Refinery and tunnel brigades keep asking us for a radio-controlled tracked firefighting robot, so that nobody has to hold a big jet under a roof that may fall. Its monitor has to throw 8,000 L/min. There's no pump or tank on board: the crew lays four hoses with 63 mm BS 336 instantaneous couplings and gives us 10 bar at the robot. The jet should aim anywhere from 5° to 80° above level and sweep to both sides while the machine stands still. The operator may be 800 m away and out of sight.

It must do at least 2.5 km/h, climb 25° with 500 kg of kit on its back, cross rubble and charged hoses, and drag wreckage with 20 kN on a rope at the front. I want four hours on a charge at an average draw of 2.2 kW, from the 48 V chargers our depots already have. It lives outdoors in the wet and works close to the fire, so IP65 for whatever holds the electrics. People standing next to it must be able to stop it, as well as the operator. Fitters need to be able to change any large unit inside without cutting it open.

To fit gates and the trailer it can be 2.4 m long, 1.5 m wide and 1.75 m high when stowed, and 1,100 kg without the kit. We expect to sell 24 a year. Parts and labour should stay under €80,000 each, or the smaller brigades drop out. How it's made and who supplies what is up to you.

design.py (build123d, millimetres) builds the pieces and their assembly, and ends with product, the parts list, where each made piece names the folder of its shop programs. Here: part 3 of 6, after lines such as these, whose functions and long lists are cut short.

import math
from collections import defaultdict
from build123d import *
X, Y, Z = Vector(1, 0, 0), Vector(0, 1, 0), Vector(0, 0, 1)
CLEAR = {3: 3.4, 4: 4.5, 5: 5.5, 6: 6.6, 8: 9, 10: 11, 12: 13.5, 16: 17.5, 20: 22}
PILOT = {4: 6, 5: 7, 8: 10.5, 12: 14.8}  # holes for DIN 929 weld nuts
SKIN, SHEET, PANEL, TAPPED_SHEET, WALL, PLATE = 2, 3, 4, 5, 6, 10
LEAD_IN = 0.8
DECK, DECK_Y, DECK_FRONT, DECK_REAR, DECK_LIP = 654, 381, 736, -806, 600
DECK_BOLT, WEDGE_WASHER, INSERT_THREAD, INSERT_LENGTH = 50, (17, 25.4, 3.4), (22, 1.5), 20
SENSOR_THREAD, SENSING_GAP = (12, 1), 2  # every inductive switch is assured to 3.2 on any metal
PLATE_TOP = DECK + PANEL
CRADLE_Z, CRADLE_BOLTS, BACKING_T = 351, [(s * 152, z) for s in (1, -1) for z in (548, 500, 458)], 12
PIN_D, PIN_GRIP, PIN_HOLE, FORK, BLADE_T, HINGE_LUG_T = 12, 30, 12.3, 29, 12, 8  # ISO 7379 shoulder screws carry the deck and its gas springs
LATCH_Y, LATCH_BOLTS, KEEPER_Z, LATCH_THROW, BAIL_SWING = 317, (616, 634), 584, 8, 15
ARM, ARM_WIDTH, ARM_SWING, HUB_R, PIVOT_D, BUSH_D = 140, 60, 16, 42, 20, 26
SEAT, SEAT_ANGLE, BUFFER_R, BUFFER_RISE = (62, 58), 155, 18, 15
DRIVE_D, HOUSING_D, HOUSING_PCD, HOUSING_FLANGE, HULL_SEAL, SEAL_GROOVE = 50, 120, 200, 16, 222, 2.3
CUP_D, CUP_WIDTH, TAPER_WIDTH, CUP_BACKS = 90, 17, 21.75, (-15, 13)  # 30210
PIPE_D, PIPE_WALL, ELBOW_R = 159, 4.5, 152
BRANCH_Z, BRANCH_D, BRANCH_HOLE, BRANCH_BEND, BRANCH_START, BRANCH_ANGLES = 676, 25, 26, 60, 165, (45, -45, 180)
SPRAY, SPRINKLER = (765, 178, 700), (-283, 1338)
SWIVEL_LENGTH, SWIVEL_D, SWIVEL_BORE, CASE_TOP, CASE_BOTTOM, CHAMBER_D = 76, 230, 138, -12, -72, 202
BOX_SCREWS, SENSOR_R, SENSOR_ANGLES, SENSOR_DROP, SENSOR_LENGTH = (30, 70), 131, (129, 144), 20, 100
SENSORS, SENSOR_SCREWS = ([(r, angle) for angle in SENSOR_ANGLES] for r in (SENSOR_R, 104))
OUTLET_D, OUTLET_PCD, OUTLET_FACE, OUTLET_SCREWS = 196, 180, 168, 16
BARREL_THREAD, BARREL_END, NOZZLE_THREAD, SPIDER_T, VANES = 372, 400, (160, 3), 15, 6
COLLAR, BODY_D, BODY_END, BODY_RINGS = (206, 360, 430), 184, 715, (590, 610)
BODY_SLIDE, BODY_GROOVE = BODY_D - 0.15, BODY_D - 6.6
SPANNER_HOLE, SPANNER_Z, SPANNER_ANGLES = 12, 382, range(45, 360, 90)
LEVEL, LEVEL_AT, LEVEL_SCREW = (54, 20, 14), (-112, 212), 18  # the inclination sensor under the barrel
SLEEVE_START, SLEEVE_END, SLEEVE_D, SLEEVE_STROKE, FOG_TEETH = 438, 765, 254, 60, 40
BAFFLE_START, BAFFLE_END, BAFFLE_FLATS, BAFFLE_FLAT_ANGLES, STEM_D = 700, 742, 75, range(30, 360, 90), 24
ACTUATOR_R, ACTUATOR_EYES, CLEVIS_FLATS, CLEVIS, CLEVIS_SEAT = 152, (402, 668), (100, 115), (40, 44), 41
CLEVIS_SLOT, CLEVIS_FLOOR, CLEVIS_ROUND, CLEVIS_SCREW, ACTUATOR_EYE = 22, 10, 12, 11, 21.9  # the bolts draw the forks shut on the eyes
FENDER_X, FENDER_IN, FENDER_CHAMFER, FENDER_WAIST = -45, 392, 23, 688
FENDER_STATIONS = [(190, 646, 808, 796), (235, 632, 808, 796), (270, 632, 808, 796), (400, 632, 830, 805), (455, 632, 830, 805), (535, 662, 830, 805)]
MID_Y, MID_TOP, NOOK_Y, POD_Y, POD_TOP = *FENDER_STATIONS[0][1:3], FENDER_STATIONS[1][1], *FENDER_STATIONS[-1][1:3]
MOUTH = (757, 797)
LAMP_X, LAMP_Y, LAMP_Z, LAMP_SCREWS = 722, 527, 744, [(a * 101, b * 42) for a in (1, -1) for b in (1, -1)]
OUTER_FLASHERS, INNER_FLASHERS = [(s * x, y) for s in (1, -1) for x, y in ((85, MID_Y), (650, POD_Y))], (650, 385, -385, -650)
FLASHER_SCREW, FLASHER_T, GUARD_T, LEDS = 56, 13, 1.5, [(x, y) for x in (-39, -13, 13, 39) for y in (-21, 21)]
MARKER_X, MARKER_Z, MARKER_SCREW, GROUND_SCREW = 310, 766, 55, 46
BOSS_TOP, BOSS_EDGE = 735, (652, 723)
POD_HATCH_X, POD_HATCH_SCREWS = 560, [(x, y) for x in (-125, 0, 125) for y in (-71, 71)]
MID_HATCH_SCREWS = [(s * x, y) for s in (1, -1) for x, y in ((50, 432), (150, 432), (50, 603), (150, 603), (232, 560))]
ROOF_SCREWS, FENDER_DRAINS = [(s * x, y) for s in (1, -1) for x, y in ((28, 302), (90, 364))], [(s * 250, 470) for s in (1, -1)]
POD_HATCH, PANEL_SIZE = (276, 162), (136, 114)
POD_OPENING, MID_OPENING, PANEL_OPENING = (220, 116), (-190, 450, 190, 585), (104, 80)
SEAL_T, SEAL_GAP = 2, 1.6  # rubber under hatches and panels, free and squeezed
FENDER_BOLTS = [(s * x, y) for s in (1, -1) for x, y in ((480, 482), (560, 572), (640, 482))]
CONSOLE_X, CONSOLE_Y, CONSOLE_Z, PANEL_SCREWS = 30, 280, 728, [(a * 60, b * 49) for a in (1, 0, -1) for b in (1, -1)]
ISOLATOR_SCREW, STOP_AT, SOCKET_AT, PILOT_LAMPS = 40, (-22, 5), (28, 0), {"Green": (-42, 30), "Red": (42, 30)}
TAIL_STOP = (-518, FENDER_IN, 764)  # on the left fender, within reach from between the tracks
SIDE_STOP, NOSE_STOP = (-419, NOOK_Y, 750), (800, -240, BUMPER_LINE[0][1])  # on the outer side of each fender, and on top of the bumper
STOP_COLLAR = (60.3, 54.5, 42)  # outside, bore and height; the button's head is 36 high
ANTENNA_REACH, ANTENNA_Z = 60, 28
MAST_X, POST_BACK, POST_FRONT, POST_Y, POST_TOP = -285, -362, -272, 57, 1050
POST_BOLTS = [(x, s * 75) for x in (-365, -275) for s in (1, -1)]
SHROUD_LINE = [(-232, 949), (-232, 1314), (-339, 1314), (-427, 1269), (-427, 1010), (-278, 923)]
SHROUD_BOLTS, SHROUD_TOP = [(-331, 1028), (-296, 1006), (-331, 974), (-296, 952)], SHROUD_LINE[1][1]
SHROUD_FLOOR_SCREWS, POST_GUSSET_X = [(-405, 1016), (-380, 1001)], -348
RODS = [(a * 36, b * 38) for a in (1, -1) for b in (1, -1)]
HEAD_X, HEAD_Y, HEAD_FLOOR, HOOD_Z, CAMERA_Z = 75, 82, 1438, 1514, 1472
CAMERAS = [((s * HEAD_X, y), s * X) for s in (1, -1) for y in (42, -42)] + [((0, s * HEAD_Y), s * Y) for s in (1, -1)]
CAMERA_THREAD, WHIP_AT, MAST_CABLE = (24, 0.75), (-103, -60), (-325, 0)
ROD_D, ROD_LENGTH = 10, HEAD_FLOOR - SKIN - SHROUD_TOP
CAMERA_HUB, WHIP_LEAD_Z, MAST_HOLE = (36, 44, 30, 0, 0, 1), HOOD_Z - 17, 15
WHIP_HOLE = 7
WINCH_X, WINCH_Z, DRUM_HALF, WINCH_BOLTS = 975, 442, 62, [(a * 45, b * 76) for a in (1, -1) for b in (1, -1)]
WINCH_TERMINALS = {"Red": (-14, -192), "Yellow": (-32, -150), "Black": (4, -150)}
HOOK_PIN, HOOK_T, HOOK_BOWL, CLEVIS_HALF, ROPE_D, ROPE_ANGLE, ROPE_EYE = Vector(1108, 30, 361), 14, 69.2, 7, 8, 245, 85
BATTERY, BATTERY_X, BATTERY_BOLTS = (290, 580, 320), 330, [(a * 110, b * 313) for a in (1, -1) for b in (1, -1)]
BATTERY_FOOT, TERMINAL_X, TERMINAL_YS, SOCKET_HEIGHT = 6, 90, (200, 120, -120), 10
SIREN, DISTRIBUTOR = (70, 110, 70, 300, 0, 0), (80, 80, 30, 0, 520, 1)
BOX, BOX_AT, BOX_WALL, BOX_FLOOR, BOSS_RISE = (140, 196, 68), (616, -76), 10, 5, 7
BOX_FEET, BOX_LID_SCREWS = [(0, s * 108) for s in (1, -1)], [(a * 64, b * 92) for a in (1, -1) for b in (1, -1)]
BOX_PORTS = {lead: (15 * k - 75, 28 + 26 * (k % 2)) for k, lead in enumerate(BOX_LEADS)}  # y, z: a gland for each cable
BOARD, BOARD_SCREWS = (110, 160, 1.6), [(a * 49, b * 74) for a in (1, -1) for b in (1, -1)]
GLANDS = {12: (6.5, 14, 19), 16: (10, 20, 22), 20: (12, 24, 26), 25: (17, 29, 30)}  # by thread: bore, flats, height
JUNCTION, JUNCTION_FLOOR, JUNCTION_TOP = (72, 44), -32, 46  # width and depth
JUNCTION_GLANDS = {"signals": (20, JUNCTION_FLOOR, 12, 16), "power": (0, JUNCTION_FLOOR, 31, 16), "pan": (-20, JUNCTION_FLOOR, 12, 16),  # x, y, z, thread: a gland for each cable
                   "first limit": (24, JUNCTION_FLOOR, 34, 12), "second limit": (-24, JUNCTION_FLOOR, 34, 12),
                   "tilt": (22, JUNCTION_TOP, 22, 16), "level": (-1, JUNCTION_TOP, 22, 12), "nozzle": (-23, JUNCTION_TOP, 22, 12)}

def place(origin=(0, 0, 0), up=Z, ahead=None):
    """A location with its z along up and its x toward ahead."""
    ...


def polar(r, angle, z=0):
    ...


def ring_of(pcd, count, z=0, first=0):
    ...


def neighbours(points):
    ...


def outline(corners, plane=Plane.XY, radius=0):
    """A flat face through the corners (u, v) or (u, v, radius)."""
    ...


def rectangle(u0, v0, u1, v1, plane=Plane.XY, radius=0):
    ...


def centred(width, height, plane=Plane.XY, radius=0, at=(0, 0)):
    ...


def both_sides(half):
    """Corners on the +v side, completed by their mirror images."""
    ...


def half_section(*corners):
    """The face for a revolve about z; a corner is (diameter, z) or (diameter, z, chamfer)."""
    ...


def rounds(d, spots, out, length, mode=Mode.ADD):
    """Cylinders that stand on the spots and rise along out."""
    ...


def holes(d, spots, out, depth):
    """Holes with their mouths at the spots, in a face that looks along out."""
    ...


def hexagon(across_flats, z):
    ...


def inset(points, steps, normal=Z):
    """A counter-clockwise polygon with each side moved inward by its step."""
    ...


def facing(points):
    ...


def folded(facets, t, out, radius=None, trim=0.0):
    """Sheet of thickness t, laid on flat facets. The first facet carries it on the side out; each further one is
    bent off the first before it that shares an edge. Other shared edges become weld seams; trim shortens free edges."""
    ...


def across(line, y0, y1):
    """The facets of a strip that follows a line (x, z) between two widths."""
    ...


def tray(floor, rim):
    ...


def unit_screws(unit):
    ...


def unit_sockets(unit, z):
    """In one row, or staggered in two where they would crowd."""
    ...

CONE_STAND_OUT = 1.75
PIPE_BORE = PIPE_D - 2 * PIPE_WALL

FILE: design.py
def make_junction_box():
    screws = [Vector(s * (BOX_SCREWS[1] - BOX_SCREWS[0]) / 2, 0, JUNCTION[1]) for s in (1, -1)]
    with BuildPart() as box:
        extrude(rectangle(-JUNCTION[0] / 2, JUNCTION_FLOOR, JUNCTION[0] / 2, JUNCTION_TOP, radius=3), JUNCTION[1])
        holes(11, screws, Z, JUNCTION[1] - 4)
        holes(CLEAR[5], screws, Z, JUNCTION[1])
        for x, y, z, d in JUNCTION_GLANDS.values():
            holes(d, [(x, y, z)], (Y * y).normalized(), 10)
    return box.part


BRACKET_Z = CASE_BOTTOM - SENSOR_DROP - PANEL


def make_sensor_bracket():
    first, last = SENSOR_ANGLES
    with BuildPart() as bracket:
        extrude(outline([tuple(polar(r, a))[:2] for r, a in ((96, first - 7), (148, first - 7), (148, last + 7), (96, last + 7))], radius=5), PANEL)
        holes(CLEAR[5], [polar(*p, PANEL) for p in SENSOR_SCREWS], Z, PANEL)
        holes(SENSOR_THREAD[0], [polar(*p, PANEL) for p in SENSORS], Z, PANEL)
    return bracket.part


def make_limit_sensor():
    """z runs down from the bracket's underside; its lead leaves sideways above the bracket."""
    with BuildPart() as sensor:
        rounds(SENSOR_THREAD[0], [(0, 0, -PANEL - 10)], Z, SENSOR_LENGTH + PANEL + 10)
        for z in (0, 30):
            extrude(hexagon(17, z), 6)
    return sensor.part


def make_level_fin():
    """Welded under the outlet flange, and clear of the barrel's."""
    rim, low = -OUTLET_D / 2, -LEVEL_AT[0] + LEVEL[1] / 2 + 2
    corners = [(rim, OUTLET_BACK + 1), (-low, OUTLET_BACK + 10, 10), (-low, LEVEL_AT[1] + 32, 10), (rim - 2, LEVEL_AT[1] + 36, 3), (rim - 2, OUTLET_FACE), (rim, OUTLET_FACE - 1)]
    with BuildPart() as fin:
        extrude(outline(corners, Plane.XZ), WALL / 2, both=True)
        holes(4, [(LEVEL_AT[0], WALL / 2, LEVEL_AT[1] + s * LEVEL_SCREW) for s in (1, -1)], Y, WALL)
    return fin.part


def make_level_sensor():
    """It gives the jet's elevation over the horizon."""
    length, width, height = LEVEL
    with BuildPart() as sensor:
        extrude(centred(length, width, radius=4), height)
        holes(CLEAR[4], [(s * LEVEL_SCREW, 0, height) for s in (1, -1)], Z, height)
    return sensor.part


def make_grease_nipple():
    with BuildPart() as nipple:
        revolve(half_section((0, -6), (6, -6), (6, 0), (5, 0), (5, 8), (6.5, 10), (4, 13), (0, 13)), Axis.Z)
        extrude(hexagon(7, 0), 4)
    return nipple.part


OUTLET_BACK, OUTLET_RECESS, BARREL_PILOT = ELBOW_R + 5, (164, 6.2), 163.9
OUTLET_HOLES = ring_of(OUTLET_PCD, OUTLET_SCREWS, first=180 / OUTLET_SCREWS)


def outlet_section(stock=0):
    """With stock on the faces that are finished once the elbow is welded on."""
    recess, floor, face = OUTLET_RECESS[0] - 2 * stock, OUTLET_FACE - OUTLET_RECESS[1] + stock, OUTLET_FACE + stock
    return half_section((PIPE_BORE, ELBOW_R), (PIPE_D, ELBOW_R), (PIPE_D, OUTLET_BACK), (OUTLET_D, OUTLET_BACK, 1), (OUTLET_D, face), (recess, face, LEAD_IN + 2 * stock),
                        (recess, floor), (PIPE_BORE, floor))


def make_outlet_flange():
    with BuildPart() as flange:
        revolve(outlet_section(), Axis.Z)
        holes(CLEAR[6], [p + Z * OUTLET_FACE for p in OUTLET_HOLES], Z, OUTLET_FACE - OUTLET_BACK)
    return flange.part


BODY_MOUTH, BARREL_GROOVE = 160.3, 153.7  # the O-ring in the thread's relief seals in the plain mouth of the nozzle body

def make_barrel():
    back, bore = OUTLET_FACE + 10, 146
    with BuildPart() as barrel:
        revolve(half_section((bore, OUTLET_FACE - 3), (BARREL_PILOT, OUTLET_FACE - 3, 0.5), (BARREL_PILOT, OUTLET_FACE), (OUTLET_D, OUTLET_FACE), (OUTLET_D, back, 1), (160, back),
                             (160, BARREL_THREAD - 5), (BARREL_GROOVE, BARREL_THREAD - 5), (BARREL_GROOVE, BARREL_THREAD),
                             (NOZZLE_THREAD[0], BARREL_THREAD), (NOZZLE_THREAD[0], BARREL_END, 2),
                             (bore, BARREL_END)), Axis.Z)
        holes(CLEAR[6], [p + Z * back for p in OUTLET_HOLES], Z, 10)
    return barrel.part


def clevis_seat(z, flat):
    """Mills a flat on the +x side and taps it for a clevis."""
    extrude(centred(80, CLEVIS_SEAT, Plane.YZ.offset(flat), at=(0, z)), 20, mode=Mode.SUBTRACT)
    holes(6, [(flat, 0, z + s * CLEVIS_SCREW) for s in (1, -1)], X, 14)


def make_nozzle_body():
    d, start, end = COLLAR
    slide, shoulder = BODY_SLIDE, BARREL_END + SPIDER_T
    grooves = [corner for z in BODY_RINGS for corner in ((slide, z - 2.5), (BODY_GROOVE, z - 2.5), (BODY_GROOVE, z + 2.5), (slide, z + 2.5))]
    with BuildPart() as body:
        revolve(half_section((BODY_MOUTH, start, 1.5), (d, start, 8), (d, end, 2), (slide, end), *grooves, (slide, BODY_END, 2), (140, BODY_END), (132, BODY_END - 7),
                             (132, 640), (146, 580), (146, shoulder), (155.2, shoulder), (155.2, BARREL_END + 6), (161, BARREL_END + 6), (161, BARREL_END - 2),
                             (NOZZLE_THREAD[0], BARREL_END - 2), (NOZZLE_THREAD[0], BARREL_THREAD), (BODY_MOUTH, BARREL_THREAD)), Axis.Z)
        clevis_seat(ACTUATOR_EYES[0], CLEVIS_FLATS[0])
        for angle in SPANNER_ANGLES:
            holes(SPANNER_HOLE, [polar(d / 2, angle, SPANNER_Z)], polar(1, angle), 8)
    return body.part


def make_spider():
    with BuildPart() as spider:
        rounds(155, [(0, 0, 0)], Z, SPIDER_T)
        window = [(26, -8, 3), (64, -30, 3), (70, 0, 20), (64, 30, 3), (26, 8, 3)]
        for k in range(VANES):
            extrude(Rot(0, 0, (k + 0.5) * 360 / VANES) * outline(window), SPIDER_T, mode=Mode.SUBTRACT)
        holes(CLEAR[16], [(0, 0, SPIDER_T)], Z, SPIDER_T)
    return spider.part


def make_vane():
    with BuildPart() as vane:
        extrude(outline([(22, 0), (71, 0), (71, -130, 5), (22, -100, 5)], Plane.XZ), SHEET / 2, both=True)
    return vane.part


def make_baffle_stem():
    start = BARREL_END + SPIDER_T
    with BuildPart() as stem:
        revolve(half_section((0, start), (STEM_D, start, 1), (STEM_D, BAFFLE_START), (13, BAFFLE_START), (13, BAFFLE_START + 4), (16, BAFFLE_START + 4),
                             (16, BAFFLE_START + 24, 1.5), (0, BAFFLE_START + 24)), Axis.Z)
        holes(16, [(0, 0, start)], -Z, 36)
    return stem.part


def make_baffle():
    """Its cone leaves a ring of 3,850 mm2 to the body's lip, which passes 8,000 L/min at 7 bar."""
    with BuildPart() as baffle:
        revolve(half_section((0, BAFFLE_START), (84, BAFFLE_START), (146, BAFFLE_END - 11), (146, BAFFLE_END, 2), (92, BAFFLE_END), (88, BAFFLE_END + 10),
                             (50, BAFFLE_END + 15), (0, BAFFLE_END + 15)), Axis.Z)
        holes(16, [(0, 0, BAFFLE_START)], -Z, 36)
        for angle in BAFFLE_FLAT_ANGLES:
            extrude(Rot(0, 0, angle) * centred(30, 100, Plane.XY.offset(BAFFLE_END + 1), at=(BAFFLE_FLATS / 2 + 15, 0)), 20, mode=Mode.SUBTRACT)
    return baffle.part


FOG_SLOT, FOG_DEPTH, SLEEVE_WAIST, NIPPLE_Z, NIPPLE_ANGLES = 8, 9, 237, 675, range(45, 360, 90)


def make_sleeve():
    with BuildPart() as sleeve:
        revolve(half_section((BODY_D, SLEEVE_START, 2), (197, SLEEVE_START, 1), (197, 505), (201, 507), (201, 560), (228, 605), (228, 618), (SLEEVE_WAIST, 624), (SLEEVE_WAIST, 738),
                             (SLEEVE_D, 742), (SLEEVE_D, SLEEVE_END, 2), (226, SLEEVE_END), (218, 745), (BODY_D, BODY_END)), Axis.Z)
        with Locations((0, 0, SLEEVE_END)), PolarLocations(SLEEVE_D / 2 - 8, FOG_TEETH):
            Box(30, FOG_SLOT, 2 * FOG_DEPTH, mode=Mode.SUBTRACT)
        clevis_seat(ACTUATOR_EYES[1], CLEVIS_FLATS[1])
        for angle in NIPPLE_ANGLES:
            for d, depth in ((6, 12), (3, 30)):
                holes(d, [polar(SLEEVE_WAIST / 2, angle, NIPPLE_Z)], polar(1, angle), depth)
    return sleeve.part


def clevis(flat):
    (length, width), eye = CLEVIS, ACTUATOR_R - flat
    with BuildPart() as fork:
        extrude(centred(length, width), eye + 14)
        fillet(fork.edges().filter_by(Axis.Y).group_by(Axis.Z)[-1], CLEVIS_ROUND)
        extrude(centred(length, CLEVIS_SLOT, Plane.XY.offset(CLEVIS_FLOOR)), eye + 14, mode=Mode.SUBTRACT)
        holes(CLEAR[6], [(s * CLEVIS_SCREW, 0, CLEVIS_FLOOR) for s in (1, -1)], Z, CLEVIS_FLOOR)
        holes(8.2, [(0, width / 2, eye)], Y, width)
    return fork.part


def make_rear_clevis():
    return clevis(CLEVIS_FLATS[0])


def make_front_clevis():
    return clevis(CLEVIS_FLATS[1])


def make_actuator_case():
    """z runs along the jet from the rear eye."""
    with BuildPart() as case:
        extrude(centred(18, ACTUATOR_EYE, Plane.XY.offset(-10), 3), 34)
        extrude(rectangle(-22, -23, 20, 23, Plane.XY.offset(22), 5), 170)
        extrude(rectangle(-16, -17, 16, 17, Plane.XY.offset(192), 6), 48)
        holes(8.1, [(0, 11, 0)], Y, 22)
        holes(16.2, [(0, 0, 240)], Z, 112)
    return case.part


def make_actuator_rod():
    eye = ACTUATOR_EYES[1] - ACTUATOR_EYES[0]
    with BuildPart() as rod:
        rounds(16, [(0, 0, 128)], Z, eye - 136)
        extrude(centred(16, ACTUATOR_EYE, Plane.XY.offset(eye - 8), 3), 18)
        holes(8.1, [(0, 11, eye)], Y, 22)
    return rod.part


# ---------------------------------------------------------------- fenders

def fender_corners(outer, top, shoulder):
    """The inside of the eight-sided section, from the foot of the inner side round over the bottom."""
    inner, floor, outer, top, c = FENDER_IN + SKIN, PLATE_TOP + SKIN, outer - SKIN, top - SKIN, FENDER_CHAMFER
    return [(inner, floor + c), (inner + c, floor), (outer - FENDER_WAIST + floor, floor), (outer, FENDER_WAIST), (outer, shoulder),
            (outer - top + shoulder, top), (inner + c, top), (inner, top - c)]


def mouth_x(z):
    return MOUTH[0] + (MOUTH[1] - MOUTH[0]) * (z - PLATE_TOP) / (POD_TOP - PLATE_TOP)


def fender_strip(k):
    """The facets between corner k of the section and the next."""
    front = [[Vector(x, *p) for p in fender_corners(*sizes)] for x, *sizes in FENDER_STATIONS]
    front.append([Vector(mouth_x(p.Z), p.Y, p.Z) for p in front[-1]])
    rings = [[Vector(-p.X, p.Y, p.Z) for p in ring] for ring in reversed(front)] + front
    runs = []
    for a, b in zip(rings, rings[1:]):
        pair = [(ring[k], ring[(k + 1) % 8]) for ring in (a, b)]
        normal = facing([*pair[0], *reversed(pair[1])])
        if runs and runs[-1][0].dot(normal) > 1 - 1e-9:
            runs[-1][1].append(pair[1])
        else:
            runs.append((normal, pair))
    facets = [[p for p, _ in run] + [q for _, q in reversed(run)] for _, run in runs]
    return [[p for a, p, b in neighbours(facet) if (p - a).cross(b - p).length > 1e-6] for facet in facets]


def fender_sheet(out, k):
    return folded(fender_strip(k), SKIN, out, trim=0.1)


def hood_vents(y):
    for s in (1, -1):
        for z in range(700, 780, 14):
            extrude(centred(20, 7, Plane.XZ.offset(-y), 1.5, (s * (mouth_x(z) - 24), z)), 2 * SKIN, both=True, mode=Mode.SUBTRACT)
        holes(4, [(s * (mouth_x(z) - 40), y + 2 * SKIN, z) for z in (694, 780)], Y, 4 * SKIN)


INNER_LAMPS, OUTER_LAMPS = [(x, FENDER_IN, LAMP_Z) for x in INNER_FLASHERS], [(x, y, LAMP_Z) for x, y in OUTER_FLASHERS]
MARKERS = [(s * MARKER_X, NOOK_Y, MARKER_Z) for s in (1, -1)]


def lamp_screws(spots, screw, shift=(0, 0, 0)):
    return [Vector(spot) + Vector(shift) + X * s * screw for spot in spots for s in (1, -1)]


def lamp_holes(spots, screw, out):
    """Two screw holes and a lead hole for each lamp on a wall of the fender."""
    holes(PILOT[4], lamp_screws(spots, screw), out, SKIN)
    holes(9, spots, out, SKIN)


def make_fender_floor():
    with BuildPart() as floor:
        add(fender_sheet(-Z, 1))
        holes(CLEAR[8], [(*p, PLATE_TOP) for p in FENDER_BOLTS], -Z, SKIN)
        holes(PILOT[5], [(*p, PLATE_TOP) for p in unit_screws(DISTRIBUTOR)], -Z, SKIN)
        holes(8, [(*p, PLATE_TOP) for p in FENDER_DRAINS], -Z, SKIN)
    return floor.part


def make_fender_lower_bevel():
    with BuildPart() as bevel:
        add(fender_sheet(-Z, 0))
    return bevel.part


def make_fender_wall():
    with BuildPart() as wall:
        add(fender_sheet(-Y, 7))
        lamp_holes(INNER_LAMPS, FLASHER_SCREW, -Y)
        extrude(centred(200, 70, Plane.XZ.offset(-FENDER_IN), 12, (0, CONSOLE_Z + 2)), 2 * SKIN, both=True, mode=Mode.SUBTRACT)
        hood_vents(FENDER_IN)
    return wall.part


def make_fender_stop_wall():
    with BuildPart() as wall:
        add(make_fender_wall())
        holes(22.3, [TAIL_STOP], -Y, SKIN)
    return wall.part


def make_fender_sill():
    with BuildPart() as sill:
        add(fender_sheet(-Z, 2))
    return sill.part


def make_fender_side():
    with BuildPart() as side:
        add(fender_sheet(Y, 3))
        lamp_holes(OUTER_LAMPS, FLASHER_SCREW, Y)
        lamp_holes(MARKERS, MARKER_SCREW, Y)
        holes(18, [(s * MARKER_X, NOOK_Y, 712) for s in (1, -1)], Y, SKIN)
        holes(22.3, [SIDE_STOP], Y, SKIN)
        hood_vents(POD_Y)
    return side.part


def make_fender_outer_bevel():
    with BuildPart() as bevel:
        add(fender_sheet(Z, 4))
    return bevel.part


def make_fender_top():
    with BuildPart() as top:
        add(fender_sheet(Z, 5))
        for s in (1, -1):
            extrude(centred(*POD_OPENING, Plane.XY.offset(POD_TOP), 15, (s * POD_HATCH_X, LAMP_Y)), -SKIN, mode=Mode.SUBTRACT)
            holes(PILOT[5], [(s * POD_HATCH_X + x, LAMP_Y + y, POD_TOP) for x, y in POD_HATCH_SCREWS], Z, SKIN)
        extrude(rectangle(*MID_OPENING, Plane.XY.offset(MID_TOP), 15), -SKIN, mode=Mode.SUBTRACT)
        holes(PILOT[5], [(*p, MID_TOP) for p in MID_HATCH_SCREWS], Z, SKIN)
    return top.part


def make_fender_inner_bevel():
    with BuildPart() as bevel:
        add(fender_sheet(Z, 6))
    return bevel.part


def make_lamp_plate():
    corners = inset([(y - LAMP_Y, z - LAMP_Z) for y, z in fender_corners(*FENDER_STATIONS[-1][1:])], 0.04)
    with BuildPart() as plate:
        extrude(outline([tuple(p)[:2] for p in corners], Plane.YZ, 2), TAPPED_SHEET / 2, both=True)
        extrude(centred(160, 110, Plane.YZ, 25), TAPPED_SHEET, both=True, mode=Mode.SUBTRACT)
        holes(5, [(TAPPED_SHEET / 2, *p) for p in LAMP_SCREWS], X, TAPPED_SHEET)
    return plate.part


BOSS_UP = Vector(0, BOSS_EDGE[0] - NOOK_Y, BOSS_EDGE[1] - FENDER_WAIST - 1)
BOSS_PLACE = place(Vector(0, NOOK_Y, FENDER_WAIST + 1) + BOSS_UP / 2, BOSS_UP.cross(X), -X) * Pos(0, 0, SKIN)


def make_lamp_boss():
    foot, edge, top = (NOOK_Y, FENDER_WAIST + 1), BOSS_EDGE, (NOOK_Y, BOSS_TOP)
    face = [(-74, *foot), (74, *foot), (74, *edge), (-74, *edge)]
    ledge = [(-74, *edge), (74, *edge), (74, *top), (-74, *top)]
    with BuildPart() as boss:
        add(folded([face, ledge], SKIN, Y))
        lamp_holes([BOSS_PLACE.position], GROUND_SCREW, Plane(BOSS_PLACE).z_dir)
    return boss.part


def console_panel_place(end):
    """The outside of one slanted face of the console, with y up."""
    run = (FENDER_IN - CONSOLE_Y) / 2
    return place((end * (CONSOLE_X + run), CONSOLE_Y + run, CONSOLE_Z), (end, -1, 0), (1, end, 0)) * Pos(0, 0, SKIN)


def make_console():
    wing = [(CONSOLE_Y, DECK), (FENDER_IN, DECK), (FENDER_IN, MID_TOP - 24), (FENDER_IN + 23, MID_TOP), (CONSOLE_Y, MID_TOP)]
    middle = [(x, CONSOLE_Y, z) for x, z in ((-CONSOLE_X, DECK), (CONSOLE_X, DECK), (CONSOLE_X, MID_TOP), (-CONSOLE_X, MID_TOP))]
    with BuildPart() as console:
        add(folded([middle, *[[(s * (CONSOLE_X + y - CONSOLE_Y), y, z) for y, z in wing] for s in (1, -1)]], SKIN, -Y))
        for end in (1, -1):
            face = Plane(console_panel_place(end))
            extrude(centred(*PANEL_OPENING, face, 10), -SKIN, mode=Mode.SUBTRACT)
            holes(PILOT[5], [face.from_local_coords(p) for p in PANEL_SCREWS], face.z_dir, SKIN)
    return console.part


def make_console_roof():
    half = [(CONSOLE_X - 2, CONSOLE_Y), (CONSOLE_X + 2, CONSOLE_Y + 2), (CONSOLE_X + FENDER_IN + 18 - CONSOLE_Y, FENDER_IN + 18)]
    with BuildPart() as roof:
        extrude(outline(half + [(-x, y) for x, y in reversed(half)], Plane.XY.offset(MID_TOP)), -SKIN)
        holes(PILOT[5], [(*p, MID_TOP) for p in ROOF_SCREWS], Z, SKIN)
    return roof.part


def cover(face, screws, *openings):
    with BuildPart() as plate:
        extrude(face, SKIN)
        holes(CLEAR[5], [(*p, SKIN) for p in screws], Z, SKIN)
        for d, spot in openings:
            holes(d, [(*spot, SKIN)], Z, SKIN)
    return plate.part


def cover_gasket(face, screws, opening):
    with BuildPart() as gasket:
        extrude(face - opening, SEAL_T, dir=Z)
        holes(CLEAR[5], [(*p, SEAL_T) for p in screws], Z, SEAL_T)
    return gasket.part


def console_panel(*openings):
    return cover(centred(*PANEL_SIZE, radius=6), PANEL_SCREWS, *openings)


def make_panel_gasket():
    return cover_gasket(centred(*PANEL_SIZE, radius=6), PANEL_SCREWS, centred(*PANEL_OPENING, radius=10))


def make_blank_panel():
    return console_panel()


def make_isolator_panel():
    return console_panel((45, (0, 0)), (PILOT[4], (ISOLATOR_SCREW, 0)), (PILOT[4], (-ISOLATOR_SCREW, 0)), *[(8, spot) for spot in PILOT_LAMPS.values()])


def make_stop_panel():
    return console_panel((22.3, STOP_AT), (22.3, SOCKET_AT))


def make_pod_hatch():
    return cover(centred(*POD_HATCH, radius=14), POD_HATCH_SCREWS)


def make_pod_gasket():
    return cover_gasket(centred(*POD_HATCH, radius=14), POD_HATCH_SCREWS, centred(*POD_OPENING, radius=15))


def middle_hatch_outline():
    half = [(CONSOLE_X + 2, CONSOLE_Y - 4), (250, CONSOLE_Y + 214), (250, 575), (210, 616)]
    return outline(half + [(-x, y) for x, y in reversed(half)], radius=5)


def make_middle_hatch():
    return cover(middle_hatch_outline(), MID_HATCH_SCREWS + ROOF_SCREWS)


def make_middle_gasket():
    return cover_gasket(middle_hatch_outline(), MID_HATCH_SCREWS + ROOF_SCREWS, rectangle(*MID_OPENING, radius=15))


def make_flasher_guard():
    half, edge, tip, t = 70, 37, 52, GUARD_T
    face = [(x, y, FLASHER_T) for x, y in both_sides([(half, edge), (-half, edge)])]
    wings = [[(half, s * edge, FLASHER_T), (-half, s * edge, FLASHER_T), (-half, s * tip, 1), (half, s * tip, 1)] for s in (1, -1)]
    with BuildPart() as guard:
        add(folded([face, *wings], t, Z))
        holes(12.5, [(*p, FLASHER_T + t) for p in LEDS], Z, t)
        holes(CLEAR[4], [(x, y, FLASHER_T + t) for x in range(-52, 53, 26) for y in (-8, 8)], Z, t)
        holes(CLEAR[4], [(s * FLASHER_SCREW, 0, FLASHER_T + t) for s in (1, -1)], Z, t)
        for s in (1, -1):
            wing = Plane((0, s * edge, FLASHER_T), s * X, (0, s * (FLASHER_T - 1), tip - edge))
            extrude(outline([(-14, 8), (14, 8), (24, 21), (-24, 21)], wing), 2 * t, both=True, mode=Mode.SUBTRACT)
            for x in (-59, -47, -35, 35, 47, 59):
                extrude(centred(7, 9, wing, 1, (x, 11.5)), 2 * t, both=True, mode=Mode.SUBTRACT)
    return guard.part


def make_flasher():
    with BuildPart() as flasher:
        extrude(centred(126, 62, radius=8), FLASHER_T)
        rounds(12, [(*p, FLASHER_T) for p in LEDS], Z, 2.5)
        holes(CLEAR[4], [(s * FLASHER_SCREW, 0, FLASHER_T) for s in (1, -1)], Z, FLASHER_T)
    return flasher.part


def make_marker_base():
    with BuildPart() as base:
        extrude(outline([(-68, -20, 8), (0, -28, 120), (68, -20, 8), (68, 20, 8), (0, 28, 120), (-68, 20, 8)]), 13)
        holes(CLEAR[4], [(s * MARKER_SCREW, 0, 13) for s in (1, -1)], Z, 13)
    return base.part


def make_marker_lens():
    with BuildPart() as lens:
        extrude(outline([(-42, 13), (42, 13), (30, 28, 8), (-30, 28, 8)], Plane.XZ), 18, both=True)
    return lens.part


def make_ground_light():
    with BuildPart() as light:
        extrude(outline([(-64, 0, 7), (-34, -20, 4), (34, -20, 4), (64, 0, 7), (34, 20, 4), (-34, 20, 4)]), 13)
        extrude(centred(72, 38, Plane.XY.offset(13), 6), 12, taper=20)
        holes(CLEAR[4], [(s * GROUND_SCREW, 0, 13) for s in (1, -1)], Z, 13)
    return light.part


LAMP_GLASS = (168, 122)


def make_headlamp_housing():
    """A 5 x 7 inch lamp; its flange lies on z = 0."""
    with BuildPart() as housing:
        extrude(centred(218, 146, radius=24), 8)
        extrude(centred(LAMP_GLASS[0] + 12, LAMP_GLASS[1] + 14, radius=32), 22)
        extrude(centred(156, 106, radius=25), -50, taper=10)
        extrude(centred(*LAMP_GLASS, Plane.XY.offset(4), 26), 18, mode=Mode.SUBTRACT)
        holes(CLEAR[5], [(*p, 8) for p in LAMP_SCREWS], Z, 8)
        corners = [(a * 88, b * 62, 8) for a in (1, -1) for b in (1, -1)]  # the sunk screws of its bezel
        holes(10, corners, Z, 4)
        rounds(7, [(x, y, 4) for x, y, _ in corners], Z, 2.5)
    return housing.part


def make_headlamp_reflector():
    with BuildPart() as reflector:
        extrude(centred(LAMP_GLASS[0] - 8, LAMP_GLASS[1] - 8, Plane.XY.offset(4), 22), 3)
        for x, y, d in ((-42, -24, 58), (42, -24, 58), (0, 27, 50), (-54, 29, 36), (54, 29, 36)):
            with Locations((x, y, 7)):
                Cone(d / 2, d / 4, 10, align=(Align.CENTER, Align.CENTER, Align.MIN))
    return reflector.part


def make_headlamp_glass():
    with BuildPart() as glass:
        extrude(centred(*LAMP_GLASS, Plane.XY.offset(19), 26), 3)
    return glass.part


def make_isolator_body():
    with BuildPart() as body:
        extrude(outline([(-62, 0, 8), (0, -44, 30), (62, 0, 8), (0, 44, 30)]), 13)
        rounds(44, [(0, 0, 0)], -Z, 58)  # with the cover over its studs
        holes(CLEAR[4], [(s * ISOLATOR_SCREW, 0, 13) for s in (1, -1)], Z, 13)
    return body.part


def make_isolator_knob():
    with BuildPart() as knob:
        revolve(half_section((0, 13), (54, 13), (52, 24, 2), (0, 24)), Axis.Z)
        extrude(rectangle(-5, -36, 5, 24, Plane.XY.offset(22), 3), 14)
    return knob.part


def make_pilot_lamp():
    with BuildPart() as lamp:
        revolve(half_section((0, -20), (8, -20), (8, 0), (10, 0), (10, 4, 2), (0, 4)), Axis.Z)
    return lamp.part


def make_stop_button():
    with BuildPart() as button:
        revolve(half_section((0, -36), (20, -36), (20, -14), (22, -14), (22, 0), (29.5, 0), (29.5, 11), (20, 11), (20, 20), (40, 20), (40, 36, 5), (0, 36)), Axis.Z)
    return button.part


def make_stop_collar():
    """It keeps rubble off a stop button; two gaps let finger and thumb turn the head free, and two holes let water out."""
    outside, bore, height = STOP_COLLAR
    with BuildPart() as collar:
        revolve(half_section((bore, 0), (outside, 0), (outside, height, 0.5), (bore, height, 0.5)), Axis.Z)
        extrude(centred(26, outside + 10, Plane.XY.offset(12)), height, mode=Mode.SUBTRACT)
        holes(6, [(outside, 0, 4)], X, 2 * outside)
    return collar.part


def make_charging_socket():
    with BuildPart() as socket:
        revolve(half_section((0, -22), (20, -22), (20, -14), (22, -14), (22, 0), (32, 0), (32, 22, 2), (0, 22)), Axis.Z)
    return socket.part


def make_antenna_bracket():
    """It lies on the fender's wall, with y up."""
    wall = [(x, y, SHEET) for x, y in ((-70, -48), (70, -48), (70, 12), (40, ANTENNA_Z), (-40, ANTENNA_Z), (-70, 12))]
    shelf = [(x, ANTENNA_Z, z) for x, z in ((40, SHEET), (-40, SHEET), (-24, ANTENNA_REACH + 22), (24, ANTENNA_REACH + 22))]
    with BuildPart() as bracket:
        add(folded([wall, shelf], SHEET, -Z))
        holes(CLEAR[4], [(s * FLASHER_SCREW, 0, SHEET) for s in (1, -1)], Z, SHEET)
        holes(9, [(0, 0, SHEET)] + [(x, -28, SHEET) for x in (-45, -15, 15, 45)], Z, SHEET)
        holes(CLEAR[12], [(0, ANTENNA_Z + SHEET, ANTENNA_REACH)], Y, SHEET)
    return bracket.part


def make_antenna_gusset():
    with BuildPart() as gusset:
        extrude(outline([(ANTENNA_Z, SHEET + 5), (ANTENNA_Z, ANTENNA_REACH - 6), (ANTENNA_Z - 6, ANTENNA_REACH - 6), (-20, SHEET + 6), (-20, SHEET), (ANTENNA_Z - 5, SHEET)], Plane.YZ),
                SHEET / 2, both=True)
    return gusset.part


def make_antenna_spring():
    coils = [(25 + 13 * math.sin(math.pi * k / 13) ** 2 - 4 * (j > 0), 6 + 6 * k + 4 * j) for k in range(14) for j in (0, 1)]
    with BuildPart() as spring:
        revolve(half_section((0, -20), (12, -20), (12, 0), (26, 0), *coils, (24, 94), (0, 94)), Axis.Z)
    return spring.part


def make_antenna_collar():
    with BuildPart() as collar:
        extrude(hexagon(19, 94), 27)
        revolve(half_section((0, 121), (66, 121, 1), (66, 140), (0, 140)), Axis.Z)
    return collar.part


def make_antenna_radome():
    with BuildPart() as radome:
        rounds(64, [(0, 0, 140)], Z, 206)
        fillet(radome.edges().group_by(Axis.Z)[-1], 26)
    return radome.part


# ---------------------------------------------------------------- mast

def make_mast_foot():
    with BuildPart() as foot:
        extrude(rectangle(-385, -92, -258, 92, radius=10), WALL)
        holes(CLEAR[8], [(*p, WALL) for p in POST_BOLTS], Z, WALL)
        holes(36, [(*MAST_CABLE, WALL)], Z, WALL)
    return foot.part


def make_mast_post():
    back, half, foot = POST_BACK + PANEL, POST_Y - PANEL, PLATE_TOP + WALL
    web = [(back, y, z) for y, z in ((-half, foot), (half, foot), (half, POST_TOP), (-half, POST_TOP))]
    flange = [(back, foot), (POST_FRONT + 12, foot), (POST_FRONT, 720), (POST_FRONT, POST_TOP), (back, POST_TOP)]
    with BuildPart() as post:
        add(folded([web, *[[(x, s * half, z) for x, z in flange] for s in (1, -1)]], PANEL, -X))
        holes(11, [(POST_BACK, y, z) for y in (-29, 0, 29) for z in range(762, 943, 30)], -X, PANEL)
        holes(11, [(-305, POST_Y, z) for z in range(732, 913, 36)], Y, 2 * POST_Y)
        holes(PILOT[8], [(x, POST_Y, z) for x, z in SHROUD_BOLTS], Y, 2 * POST_Y)
    return post.part


def make_post_gusset():
    with BuildPart() as gusset:
        extrude(outline([(0, 0), (30, 0), (30, 8), (6, 52), (0, 52)], Plane.YZ), PANEL / 2, both=True)
    return gusset.part


def make_shroud_side():
    with BuildPart() as side:
        extrude(outline(SHROUD_LINE, Plane.XZ, 2 * SHEET), SHEET / 2, both=True)
        holes(CLEAR[8], [(x, SHEET / 2, z) for x, z in SHROUD_BOLTS], Y, SHEET)
        holes(CLEAR[5], [(x, SHEET / 2, z) for x, z in SHROUD_FLOOR_SCREWS], Y, SHEET)
        for z in range(1006, 1115, 27):
            extrude(outline([(-354, z), (-404, z + 30), (-404, z + 39), (-354, z + 9)], Plane.XZ, 1.5), SHEET, both=True, mode=Mode.SUBTRACT)
    return side.part


def make_shroud_front():
    with BuildPart() as front:
        add(folded(across(SHROUD_LINE[:3], -POST_Y, POST_Y), SHEET, -X))
        holes(BRANCH_D + 1, [(SPRINKLER[0], 0, SHROUD_TOP)], Z, SHEET)
        holes(CLEAR[5], [(MAST_X + x, y, SHROUD_TOP) for x, y in RODS], Z, SHEET)
        holes(MAST_HOLE, [(*MAST_CABLE, SHROUD_TOP)], Z, SHEET)
    return front.part


def make_shroud_back():
    ridge, *rest = map(Vector, SHROUD_LINE[2:5])
    down = (rest[0] - ridge).normalized()
    with BuildPart() as back:
        add(folded(across([tuple(p)[:2] for p in (ridge + down * SHEET * -down.Y, *rest)], -POST_Y, POST_Y), SHEET, -Z))
    return back.part


def make_shroud_floor():
    """It closes the shroud from below, behind the post."""
    back, front = (Vector(x, 0, z) for x, z in SHROUD_LINE[4:6])
    along = (front - back).normalized()
    up, half = along.cross(Y), POST_Y - PANEL
    start, end = back + along * 6 + up * PANEL, back + along * 60 + up * PANEL
    floor = [start - Y * half, end - Y * half, end + Y * half, start + Y * half]
    flanges = [[p + Y * s * half for p in (start, end, end + up * 20, start + up * 20)] for s in (1, -1)]
    with BuildPart() as plate:
        add(folded([floor, *flanges], PANEL, -up))
        holes(9, [start + along * s + Y * y for s in (15, 39) for y in (-30, -10, 10, 30)], up, PANEL)
        for s in (1, -1):
            holes(5, [(x, s * POST_Y, z) for x, z in SHROUD_FLOOR_SCREWS], s * Y, PANEL)
    return plate.part


def make_head_rod():
    with BuildPart() as rod:
        rounds(ROD_D, [(0, 0, 0)], Z, ROD_LENGTH)
        holes(5, [(0, 0, 0)], -Z, 14)
        holes(5, [(0, 0, ROD_LENGTH)], Z, 14)
    return rod.part


def make_standoff():
    with BuildPart() as standoff:
        extrude(hexagon(8, HEAD_FLOOR), HOOD_Z - HEAD_FLOOR)
        rounds(5, [(0, 0, HEAD_FLOOR)], -Z, 10)
        holes(5, [(0, 0, HOOD_Z)], Z, 14)
    return standoff.part


def make_camera_box():
    plan = both_sides([(HEAD_X, HEAD_Y), (-HEAD_X, HEAD_Y)])
    with BuildPart() as box:
        add(folded(tray([(*p, HEAD_FLOOR) for p in plan], [(*p, HOOD_Z) for p in plan]), SKIN, -Z))
        holes(CLEAR[5], [(*p, HEAD_FLOOR) for p in RODS], Z, SKIN)
        holes(MAST_HOLE, [(MAST_CABLE[0] - MAST_X, 0, HEAD_FLOOR)], Z, SKIN)
        holes(PILOT[5], [(y, x, HEAD_FLOOR) for x, y in unit_screws(CAMERA_HUB)], Z, SKIN)
        holes(WHIP_HOLE, [(-HEAD_X, WHIP_AT[1], WHIP_LEAD_Z)], X, SKIN)
        for spot, out in CAMERAS:
            holes(CAMERA_THREAD[0] + 0.3, [Vector(*spot, CAMERA_Z) + out * SKIN], out, SKIN)
    return box.part


def make_camera_hood():
    plan, lip, drop, tip = both_sides([(114, 72), (50, 136), (-50, 136), (-114, 72)]), 14, 73, 0.36
    top, flaps, corners = [Vector(*p, HOOD_Z) for p in plan], [], []
    for k, (_, a, b) in enumerate(neighbours(top)):
        low = [b - Z * lip, a - Z * lip]
        if k % 2 == 0:
            low[1:1] = [b + (a - b) * tip - Z * drop, a + (b - a) * tip - Z * drop]
            corners.append(Plane((a + b) / 2, b - a, (b - a).cross(Z)))
        flaps.append([a, b, *low])
    with BuildPart() as hood:
        add(folded([top, *flaps], SKIN, Z))
        holes(CLEAR[5], [(*p, HOOD_Z + SKIN) for p in RODS], Z, SKIN)
        holes(PILOT[5], [(*WHIP_AT, HOOD_Z + SKIN)], Z, SKIN)
        for face in corners:
            for u, v in ((-14, -13), (0, -18), (14, -23)):
                extrude(outline([(u + 4, v), (u + 10, v), (u - 4, v - 26), (u - 10, v - 26)], face, 1), 2 * SKIN, both=True, mode=Mode.SUBTRACT)
    return hood.part


def make_camera():
    with BuildPart() as camera:
        revolve(half_section((0, -22), (CAMERA_THREAD[0], -22), (CAMERA_THREAD[0], 0), (34, 0), (34, 22, 2), (20, 22), (20, 18), (0, 18)), Axis.Z)
        extrude(hexagon(38, 0), 8)
    return camera.part


def make_camera_lens():
    with BuildPart() as lens:
        rounds(20, [(0, 0, 18)], Z, 3)
    return lens.part


def make_video_antenna():
    with BuildPart() as whip:
        revolve(half_section((0, -6), (5, -6), (5, 0), (13, 0), (13, 16, 2), (4, 16), (4, 44), (14, 44), (14, 58, 3), (0, 58)), Axis.Z)
    return whip.part


# ---------------------------------------------------------------- winch, latches and electrics

def make_winch_frame():
    """x forward, y along the drum, the origin on its axis."""
    floor = CRADLE_Z - WINCH_Z
    support = [(-60, floor), (60, floor), (72, 0, 40), (66, 78, 10), (-66, 78, 10), (-72, 0, 40)]
    with BuildPart() as frame:
        for s in (1, -1):
            extrude(outline(support, Plane.XZ.offset(s * 76)), 13, both=True)
        rounds(116, [(0, -89, 0)], -Y, 125)
        rounds(100, [(0, -214, 0)], -Y, 22)
        rounds(54, [(0, -236, 0)], -Y, 12)
        rounds(140, [(0, 89, 0)], Y, 105)
        rounds(110, [(0, 194, 0)], Y, 14)
        rounds(20, [(*p, 40) for p in WINCH_TERMINALS.values()], Z, 34)
        extrude(centred(14, 24, Plane((42, 150, -54), Z, (0.6, 0, -0.8)), 4), 22)  # the lever that frees the drum
        relay_box = [(-52, -100), (-40, -112), (62, -112), (74, -100), (74, 52), (62, 64), (-40, 64), (-52, 52)]
        for z, height, step in ((78, 58, 0), (136, 2, 1.5), (138, 22, 0)):  # case, seam and lid
            extrude(outline([tuple(p)[:2] for p in inset(relay_box, step)], Plane.XY.offset(z)), height)
        chamfer(frame.edges().group_by(Axis.Z)[-1], 5)
        rounds(34, [(30, -112, 108)], -Y, 12)  # the capped socket for a hand control
        rounds(7, [(x, -112, 92) for x in (-30, 54)], -Y, 3)
        for s in (1, -1):
            rounds(13, [(57, s * 89, 63)], s * Y, 6)  # the tie bar's screws
        rounds(10, [(s * 36, -236, 0) for s in (1, -1)], -Y, 4)
        rounds(10, [(p.X, 194, p.Y) for p in ring_of(124, 6)], Y, 5)
        holes(40.2, [(0, 85, 0)], Y, 170)
        holes(10, [(*p, floor) for p in WINCH_BOLTS], -Z, 26)
    return frame.part


def make_winch_drum():
    turns = [(d, z + dz) for z in range(-56, 56, 8) for d, dz in ((116, 0), (123, 2.5), (123, 5.5))]
    with BuildPart() as drum:
        revolve(half_section((0, -84), (40, -84), (40, -DRUM_HALF), (134, -DRUM_HALF), (134, -56), *turns, (116, 56), (134, 56), (134, DRUM_HALF),
                             (40, DRUM_HALF), (40, 84), (0, 84)), Axis.Z)
    return drum.part


def make_winch_tie_bar():
    with BuildPart() as bar:
        rounds(18, [(57, -63, 63)], Y, 126)
    return bar.part


def make_terminal_boot():
    """It is stretched over the motor's 20 mm terminal."""
    with BuildPart() as boot:
        revolve(half_section((19, 0), (25, 0), (25, 18, 4), (10, 18), (10, 14), (19, 14)), Axis.Z)
    return boot.part


def make_winch_hook():  # the forging's rounded section is drawn square
    """A clevis slip hook; z runs along its pin, and x from there to its bowl."""
    jaw, slot = FORK / 2, CLEVIS_HALF
    clevis = [(14, -jaw), (0, -jaw), (0, -slot), (26, -slot), (26, slot), (0, slot), (0, jaw), (35, jaw, 5)]
    bowl = [(35, -19, 6), (58, -24, 14), (HOOK_BOWL, -19, 3), (HOOK_BOWL, -4, 5), (54, 5, 2), (66, 18, 10), (90, 2, 22), (89, -32, 22), (58, -44, 28), (24, -31, 14)]
    with BuildPart() as hook:
        extrude(outline(clevis + bowl, Plane.XZ), HOOK_T / 2, both=True)
        rounds(28, [(0, 0, slot), (0, 0, -jaw)], Z, jaw - slot)
        holes(PIN_HOLE, [(0, 0, jaw)], Z, FORK)
    return hook.part


def make_hook_latch():
    """The spring tongue that shuts the hook's throat."""
    with BuildPart() as latch:
        extrude(outline([(35, 8), (59, 1.8), (59, 1), (35, 7.2)], Plane.XZ), 5, both=True)
    return latch.part


def make_rope_eye():
    """The rope's end, laid round a solid thimble and swaged in a ferrule; x runs from the hook's pin along the rope."""
    with BuildPart() as eye:
        extrude(outline(both_sides([(-16, 26, 20), (56, 8)])), 5.5, both=True)
        extrude(outline([(14, 10, 3), (14, -10, 3), (48, 0, 1)]), 6, both=True, mode=Mode.SUBTRACT)
        rounds(24, [(0, 0, 0.2 - CLEVIS_HALF)], Z, 2 * CLEVIS_HALF - 0.4)
        holes(PIN_HOLE, [(0, 0, CLEVIS_HALF)], Z, 2 * CLEVIS_HALF)
        extrude(centred(24, 15, Plane.YZ.offset(ROPE_EYE), 7), -34)
    return eye.part


BAIL_FOOT, TRUNNION = Vector(14, 0, KEEPER_Z - 4), Vector(30, 0, 674)
BAIL_RISE = (TRUNNION - BAIL_FOOT).normalized()


def make_latch():
    """x forward from its backing. Base and lever are drawn as one; the lever's throw is the slide of the bail's trunnion"""
    with BuildPart() as latch:
        extrude(rectangle(-16, 606, 16, 646, Plane.YZ, 3), 4)
        for s in (1, -1):
            extrude(outline([(0, 606), (20, 606, 4), (36, 650, 8), (44, 688, 6), (18, 692, 6), (6, 655), (0, 646)], Plane.XZ.offset(s * 13)), 3, both=True)
        slot = Plane(TRUNNION - BAIL_RISE * LATCH_THROW / 2, BAIL_RISE, Y)
        extrude(centred(LATCH_THROW + 10, 10.2, slot, 5), 16, both=True, mode=Mode.SUBTRACT)
        holes(CLEAR[5], [(4, 0, z) for z in LATCH_BOLTS], X, 4)
    return latch.part

def make_latch_bail():
    """The U-bolt with its trunnion and setting nuts."""
    top, leg = BAIL_FOOT + BAIL_RISE * 145, 23 * Y
    with BuildPart() as bail:
        with BuildLine():
            FilletPolyline(top + leg, BAIL_FOOT + leg, BAIL_FOOT - leg, top - leg, radius=12)
        with BuildSketch(Plane(top + leg, z_dir=BAIL_RISE)):
            Circle(4)
        sweep()
        rounds(10, [TRUNNION - Y * 30], Y, 60)
        for s in (1, -1):
            for step in (-11.5, 4.5):
                extrude(place(TRUNNION + leg * s, BAIL_RISE) * hexagon(13, step), 7)
    return bail.part


def make_battery():
    length, width, height = BATTERY
    with BuildPart() as battery:
        extrude(centred(length, width, radius=10), height)
        extrude(centred(length - 20, width + 80, radius=8), BATTERY_FOOT)
        rounds(24, [(TERMINAL_X, y, height) for y in TERMINAL_YS], Z, 20)
        holes(CLEAR[10], [(*p, BATTERY_FOOT) for p in BATTERY_BOLTS], Z, BATTERY_FOOT)
    return battery.part


def make_sealed_case(unit):
    """A bought electrical unit: a sealed case with two feet, and keyed sockets on top."""
    length, width, height, *_, count = unit
    alone = (length, width, height, 0, 0, count)
    with BuildPart() as case:
        extrude(centred(length, width, radius=6), height)
        fillet(case.edges().group_by(Axis.Z)[-1], 3)
        extrude(centred(length + 36, 24, radius=4), 4)
        holes(CLEAR[5], [(*p, 4) for p in unit_screws(alone)], Z, 4)
        for spot in unit_sockets(alone, 0):
            extrude(outline([(-9, -9), (9, -9, 8), (9, 9, 8), (-9, 9, 8)], Plane(spot)), SOCKET_HEIGHT)
    return case.part


def make_control_box():
    length, width, height = BOX
    with BuildPart() as box:
        extrude(centred(length, width, radius=8), height)
        foot = [(28, width / 2), (15, width / 2, 10.5), (15, width / 2 + 18, 6)]
        extrude(outline(both_sides(foot + [(-x, *rest) for x, *rest in reversed(foot)])), 4)
        extrude(centred(length - 2 * BOX_WALL, width - 2 * BOX_WALL, Plane.XY.offset(BOX_FLOOR + BOSS_RISE), 9), height, mode=Mode.SUBTRACT)
        ledges = both_sides([(60, 66), (40, 66), (40, 88), (-40, 88), (-40, 66), (-60, 66)])
        extrude(outline(ledges, Plane.XY.offset(BOX_FLOOR), 9), BOSS_RISE, mode=Mode.SUBTRACT)
        holes(CLEAR[5], [(*p, 4) for p in BOX_FEET], Z, 4)
        holes(5, [(*p, height) for p in BOX_LID_SCREWS], Z, 14)
        holes(3, [(*p, BOX_FLOOR + BOSS_RISE) for p in BOARD_SCREWS], Z, 9)
        holes(16, [(-length / 2, y, z) for y, z in BOX_PORTS.values()], -X, BOX_WALL + 1)
    return box.part


def make_control_box_lid():
    with BuildPart() as lid:
        extrude(centred(*BOX[:2], radius=8), SHEET)
        holes(CLEAR[5], [(*p, SHEET) for p in BOX_LID_SCREWS], Z, SHEET)
    return lid.part


def make_temperature_probe():
    with BuildPart() as probe:
        extrude(hexagon(10, 0), 8)
        rounds(5, [(0, 0, 0)], -Z, 12)
    return probe.part


def make_main_board():
    with BuildPart() as board:
        extrude(centred(*BOARD[:2]), BOARD[2])
        holes(3.2, [(*p, BOARD[2]) for p in BOARD_SCREWS], Z, BOARD[2])
    return board.part


# ---------------------------------------------------------------- standard parts

HEX = {6: (10, 4, 5.2), 8: (13, 5.3, 6.8), 10: (16, 6.4, 8.4), 12: (18, 7.5, 10.8), 16: (24, 10, 14.8), 20: (30, 12.5, 18)}  # flats, bolt head, nut
CAP = {3: (5.5, 2.5), 6: (10, 5), 8: (13, 6), 10: (16, 8)}  # head, socket
BUTTON = {4: (7.6, 2.2, 2.5), 5: (9.5, 2.75, 3)}  # head, height, socket
O_RINGS = {"Hull seal": (HULL_SEAL, 3), "Base seal": (171, 5), "Swivel seal": (143, 3), "Outlet seal": (156, 4), "Barrel seal": (153, 4), "Sleeve seal": (177, 4)}  # bore, cord
GROMMETS = {"Shroud grommet": (MAST_HOLE, SHEET, 9), "Camera box grommet": (MAST_HOLE, SKIN, 9),
            "Small grommet": (WHIP_HOLE, SKIN, 3.2), "Antenna grommet": (9, SKIN + SHEET, 5.4)}  # hole, panel, bore
STANDARDS = {"Bolt": "ISO4017", "Cap screw": "ISO4762", "Button screw": "ISO7380"}
LOCKS = {"Bolt": "thread lock", "Cap screw": "thread lock", "Button screw": "nylon patch"}  # liquid lock would crack the plastic cases that button screws hold
WELD_NUTS = {4: (9, 3.5, 0.65), 5: (10, 4, 0.7), 8: (14, 6.5, 0.9), 12: (19, 10, 1.4)}  # DIN 929: flats, height, pilot's height
WASHERS = {8: (8.4, 16, 1.6), 12: (13, 24, 2.5)}  # ISO 7089
BLIND_NUTS = {5: (20, 10, 8.5), 8: (22, 14, 12), 10: (26, 17, 14.5)}  # for the hull's skin: flange, height, depth of thread


def screw_size(name):
    kind, _, size = name.split(",")[0].rpartition(" M")
    return kind, *map(int, size.split("x"))


def make_screw(name):
    kind, d, length = screw_size(name)
    shank = [(d, 0), (d, -length, min(0.6, d / 6)), (0, -length)]
    with BuildPart() as screw:
        if kind == "Bolt":
            revolve(half_section((0, 0), *shank), Axis.Z)
            extrude(hexagon(HEX[d][0], 0), HEX[d][1])
        elif kind == "Cap screw":
            revolve(half_section((0, d), (CAP[d][0], d, d / 12), (CAP[d][0], 0), *shank), Axis.Z)
            extrude(hexagon(CAP[d][1], d), -0.55 * d, mode=Mode.SUBTRACT)
        else:
            head, height, socket = BUTTON[d]
            revolve(half_section((0, height), (0.45 * head, height), (0.8 * head, 0.65 * height), (head, 0.15 * height), (head, 0), *shank), Axis.Z)
            extrude(hexagon(socket, height), -0.6 * height, mode=Mode.SUBTRACT)
    return screw.part


def make_nut(d, flats=None, height=None):
    with BuildPart() as nut:
        extrude(hexagon(flats or HEX[d][0], 0), height or HEX[d][2])
        holes(d, [(0, 0, 0)], -Z, height or HEX[d][2])
    return nut.part


def make_weld_nut(d):
    flats, height, pilot = WELD_NUTS[d]
    with BuildPart() as nut:
        extrude(hexagon(flats, 0), height)
        rounds(PILOT[d] - 0.15, [(0, 0, 0)], -Z, pilot)
        holes(d, [(0, 0, height)], Z, height + pilot)
    return nut.part


def make_dome_nut():
    """DIN 1587 M8."""
    with BuildPart() as nut:
        rounds(12.3, [(0, 0, 0)], Z, 16)
        fillet(nut.edges().group_by(Axis.Z)[-1], 6)
        extrude(hexagon(13, 0), 6.4)
        holes(8, [(0, 0, 0)], -Z, 9.6)
    return nut.part


def make_lock_nut():
    """ISO 7040 M10."""
    with BuildPart() as nut:
        add(make_nut(10))
        revolve(half_section((10, 8.4), (15, 8.4), (15, 11.4, 1), (10, 11.4)), Axis.Z)
    return nut.part


def make_washer(bore, outside, t):
    with BuildPart() as washer:
        revolve(half_section((bore, 0), (outside, 0), (outside, t), (bore, t)), Axis.Z)
    return washer.part


def make_thread_insert():
    """Its top lies on z = 0."""
    with BuildPart() as insert:
        revolve(half_section((16, 0, LEAD_IN), (INSERT_THREAD[0], 0), (INSERT_THREAD[0], -INSERT_LENGTH, 0.6), (16, -INSERT_LENGTH)), Axis.Z)
    return insert.part


def make_shoulder_screw():
    """ISO 7379; the shoulder's end lies on z = 0."""
    with BuildPart() as screw:
        revolve(half_section((0, -16), (10, -16, 0.6), (10, 0), (PIN_D, 0), (PIN_D, PIN_GRIP), (18, PIN_GRIP), (18, PIN_GRIP + 8, 1), (0, PIN_GRIP + 8)), Axis.Z)
        extrude(hexagon(6, PIN_GRIP + 8), -4.9, mode=Mode.SUBTRACT)
    return screw.part


def make_wing_screw():
    """DIN 316 M8 x 20."""
    with BuildPart() as screw:
        revolve(half_section((0, -20), (8, -20, 0.6), (8, 0), (16, 0), (12.5, 10), (0, 10)), Axis.Z)
        extrude(outline([(-6, 2), (6, 2), (19.5, 8, 4), (19.5, 20, 6), (8, 20, 4), (3, 9), (-3, 9), (-8, 20, 4), (-19.5, 20, 6), (-19.5, 8, 4)], Plane.XZ), 1.5, both=True)
    return screw.part


def make_blind_nut(d):
    """A round-base weld nut that is closed at its far end; its base lies on z = 0."""
    flange, height, depth = BLIND_NUTS[d]
    with BuildPart() as nut:
        revolve(half_section((d, 0), (flange, 0), (flange, 1.5), (d + 4, 1.5), (d + 4, height), (0, height), (0, depth), (d, depth)), Axis.Z)
    return nut.part


def make_ring(bore, outside, width):
    """A bearing ring, bush or seal that stands on z = 0."""
    with BuildPart() as ring:
        revolve(half_section((bore, 0, 0.3), (outside, 0, 0.3), (outside, width, 0.3), (bore, width, 0.3)), Axis.Z)
    return ring.part


def make_bearing_rings(bearing):
    bore, outside, width = bearing
    split = bore + 0.32 * (outside - bore)
    return make_ring(bore, split, width), make_ring(split + 0.1, outside, width)


def make_taper_cup():
    with BuildPart() as cup:
        revolve(half_section((74, 0), (CUP_D, 0, 1.5), (CUP_D, CUP_WIDTH), (83.7, CUP_WIDTH)), Axis.Z)
    return cup.part


def make_taper_cone():
    with BuildPart() as cone:
        revolve(half_section((DRIVE_D, CONE_STAND_OUT), (74.9, CONE_STAND_OUT), (83.6, CUP_WIDTH), (68, TAPER_WIDTH), (DRIVE_D, TAPER_WIDTH, 1.5)), Axis.Z)
    return cone.part


def make_pivot_bush():
    with BuildPart() as bush:
        revolve(half_section((PIVOT_D, 3, 0.6), (32, 3), (32, 0), (BUSH_D, 0), (BUSH_D, -17, 0.6), (PIVOT_D, -17)), Axis.Z)
    return bush.part


def make_circlip(groove, outside, t):
    with BuildPart() as clip:
        revolve(half_section((groove, 0), (outside, 0), (outside, t), (groove, t)), Axis.Z, 335)
    return clip.part


def make_key(key, form="A"):
    """It lies along z with its underside on x = 0; form A has round ends, form B square ones."""
    width, height, length = key
    with BuildPart() as bar:
        extrude(centred(width, length, Plane.YZ, width / 2 if form == "A" else 0), height)
    return bar.part


def make_o_ring(bore, cord):
    with BuildPart() as ring:
        Torus((bore + cord) / 2, cord / 2)
    return ring.part


def make_bump_stop():
    with BuildPart() as stop:
        rounds(2 * BUFFER_R, [(0, 0, 0)], Z, BUFFER_RISE + BUFFER_R)
        fillet(stop.edges().group_by(Axis.Z)[-1], BUFFER_R - 0.5)
        rounds(10, [(0, 0, 0)], -Z, 14)
    return stop.part


def make_gland(d):
    bore, flats, height = GLANDS[d]
    with BuildPart() as gland:
        revolve(half_section((bore, -9), (d, -9), (d, 0), (flats - 1, 0), (flats - 1, height, 4), (bore, height)), Axis.Z)
        extrude(hexagon(flats, 0), 6)
        holes(bore, [(0, 0, 6)], Z, 6)
    return gland.part


def make_hull_drain():
    """Its rubber lip lets water out and none in."""
    with BuildPart() as drain:
        revolve(half_section((12, -WALL), (20, -WALL), (20, 0), (23, 0), (23, 16, 3), (0, 16), (0, 14), (12, 14)), Axis.Z)
        extrude(hexagon(24, 0), 6)
        holes(12, [(0, 0, 6)], Z, 6)
    return drain.part


def make_breather():
    with BuildPart() as vent:
        revolve(half_section((0, -9), (20, -9), (20, 0), (23, 0), (23, 14, 3), (0, 14)), Axis.Z)
        extrude(hexagon(24, 0), 6)
    return vent.part


def make_grommet(hole, panel, bore):  # the membrane that closes on the cables is drawn as an open bore
    with BuildPart() as grommet:
        revolve(half_section((bore, 3), (hole + 6, 3, 1), (hole + 6, 0), (hole, 0), (hole, -panel), (hole + 2, -panel), (hole - 1, -panel - 3), (bore, -panel - 3)), Axis.Z)
    return grommet.part


# ---------------------------------------------------------------- putting it together

HERE = Location()
places, bodies = defaultdict(list), defaultdict(list, hull=[])
joins, order, joints, loops, couples, stops, springs, bends, drives, cables = ([] for _ in range(10))


def numbers(vector):
    return [round(v, 4) + 0.0 for v in vector]
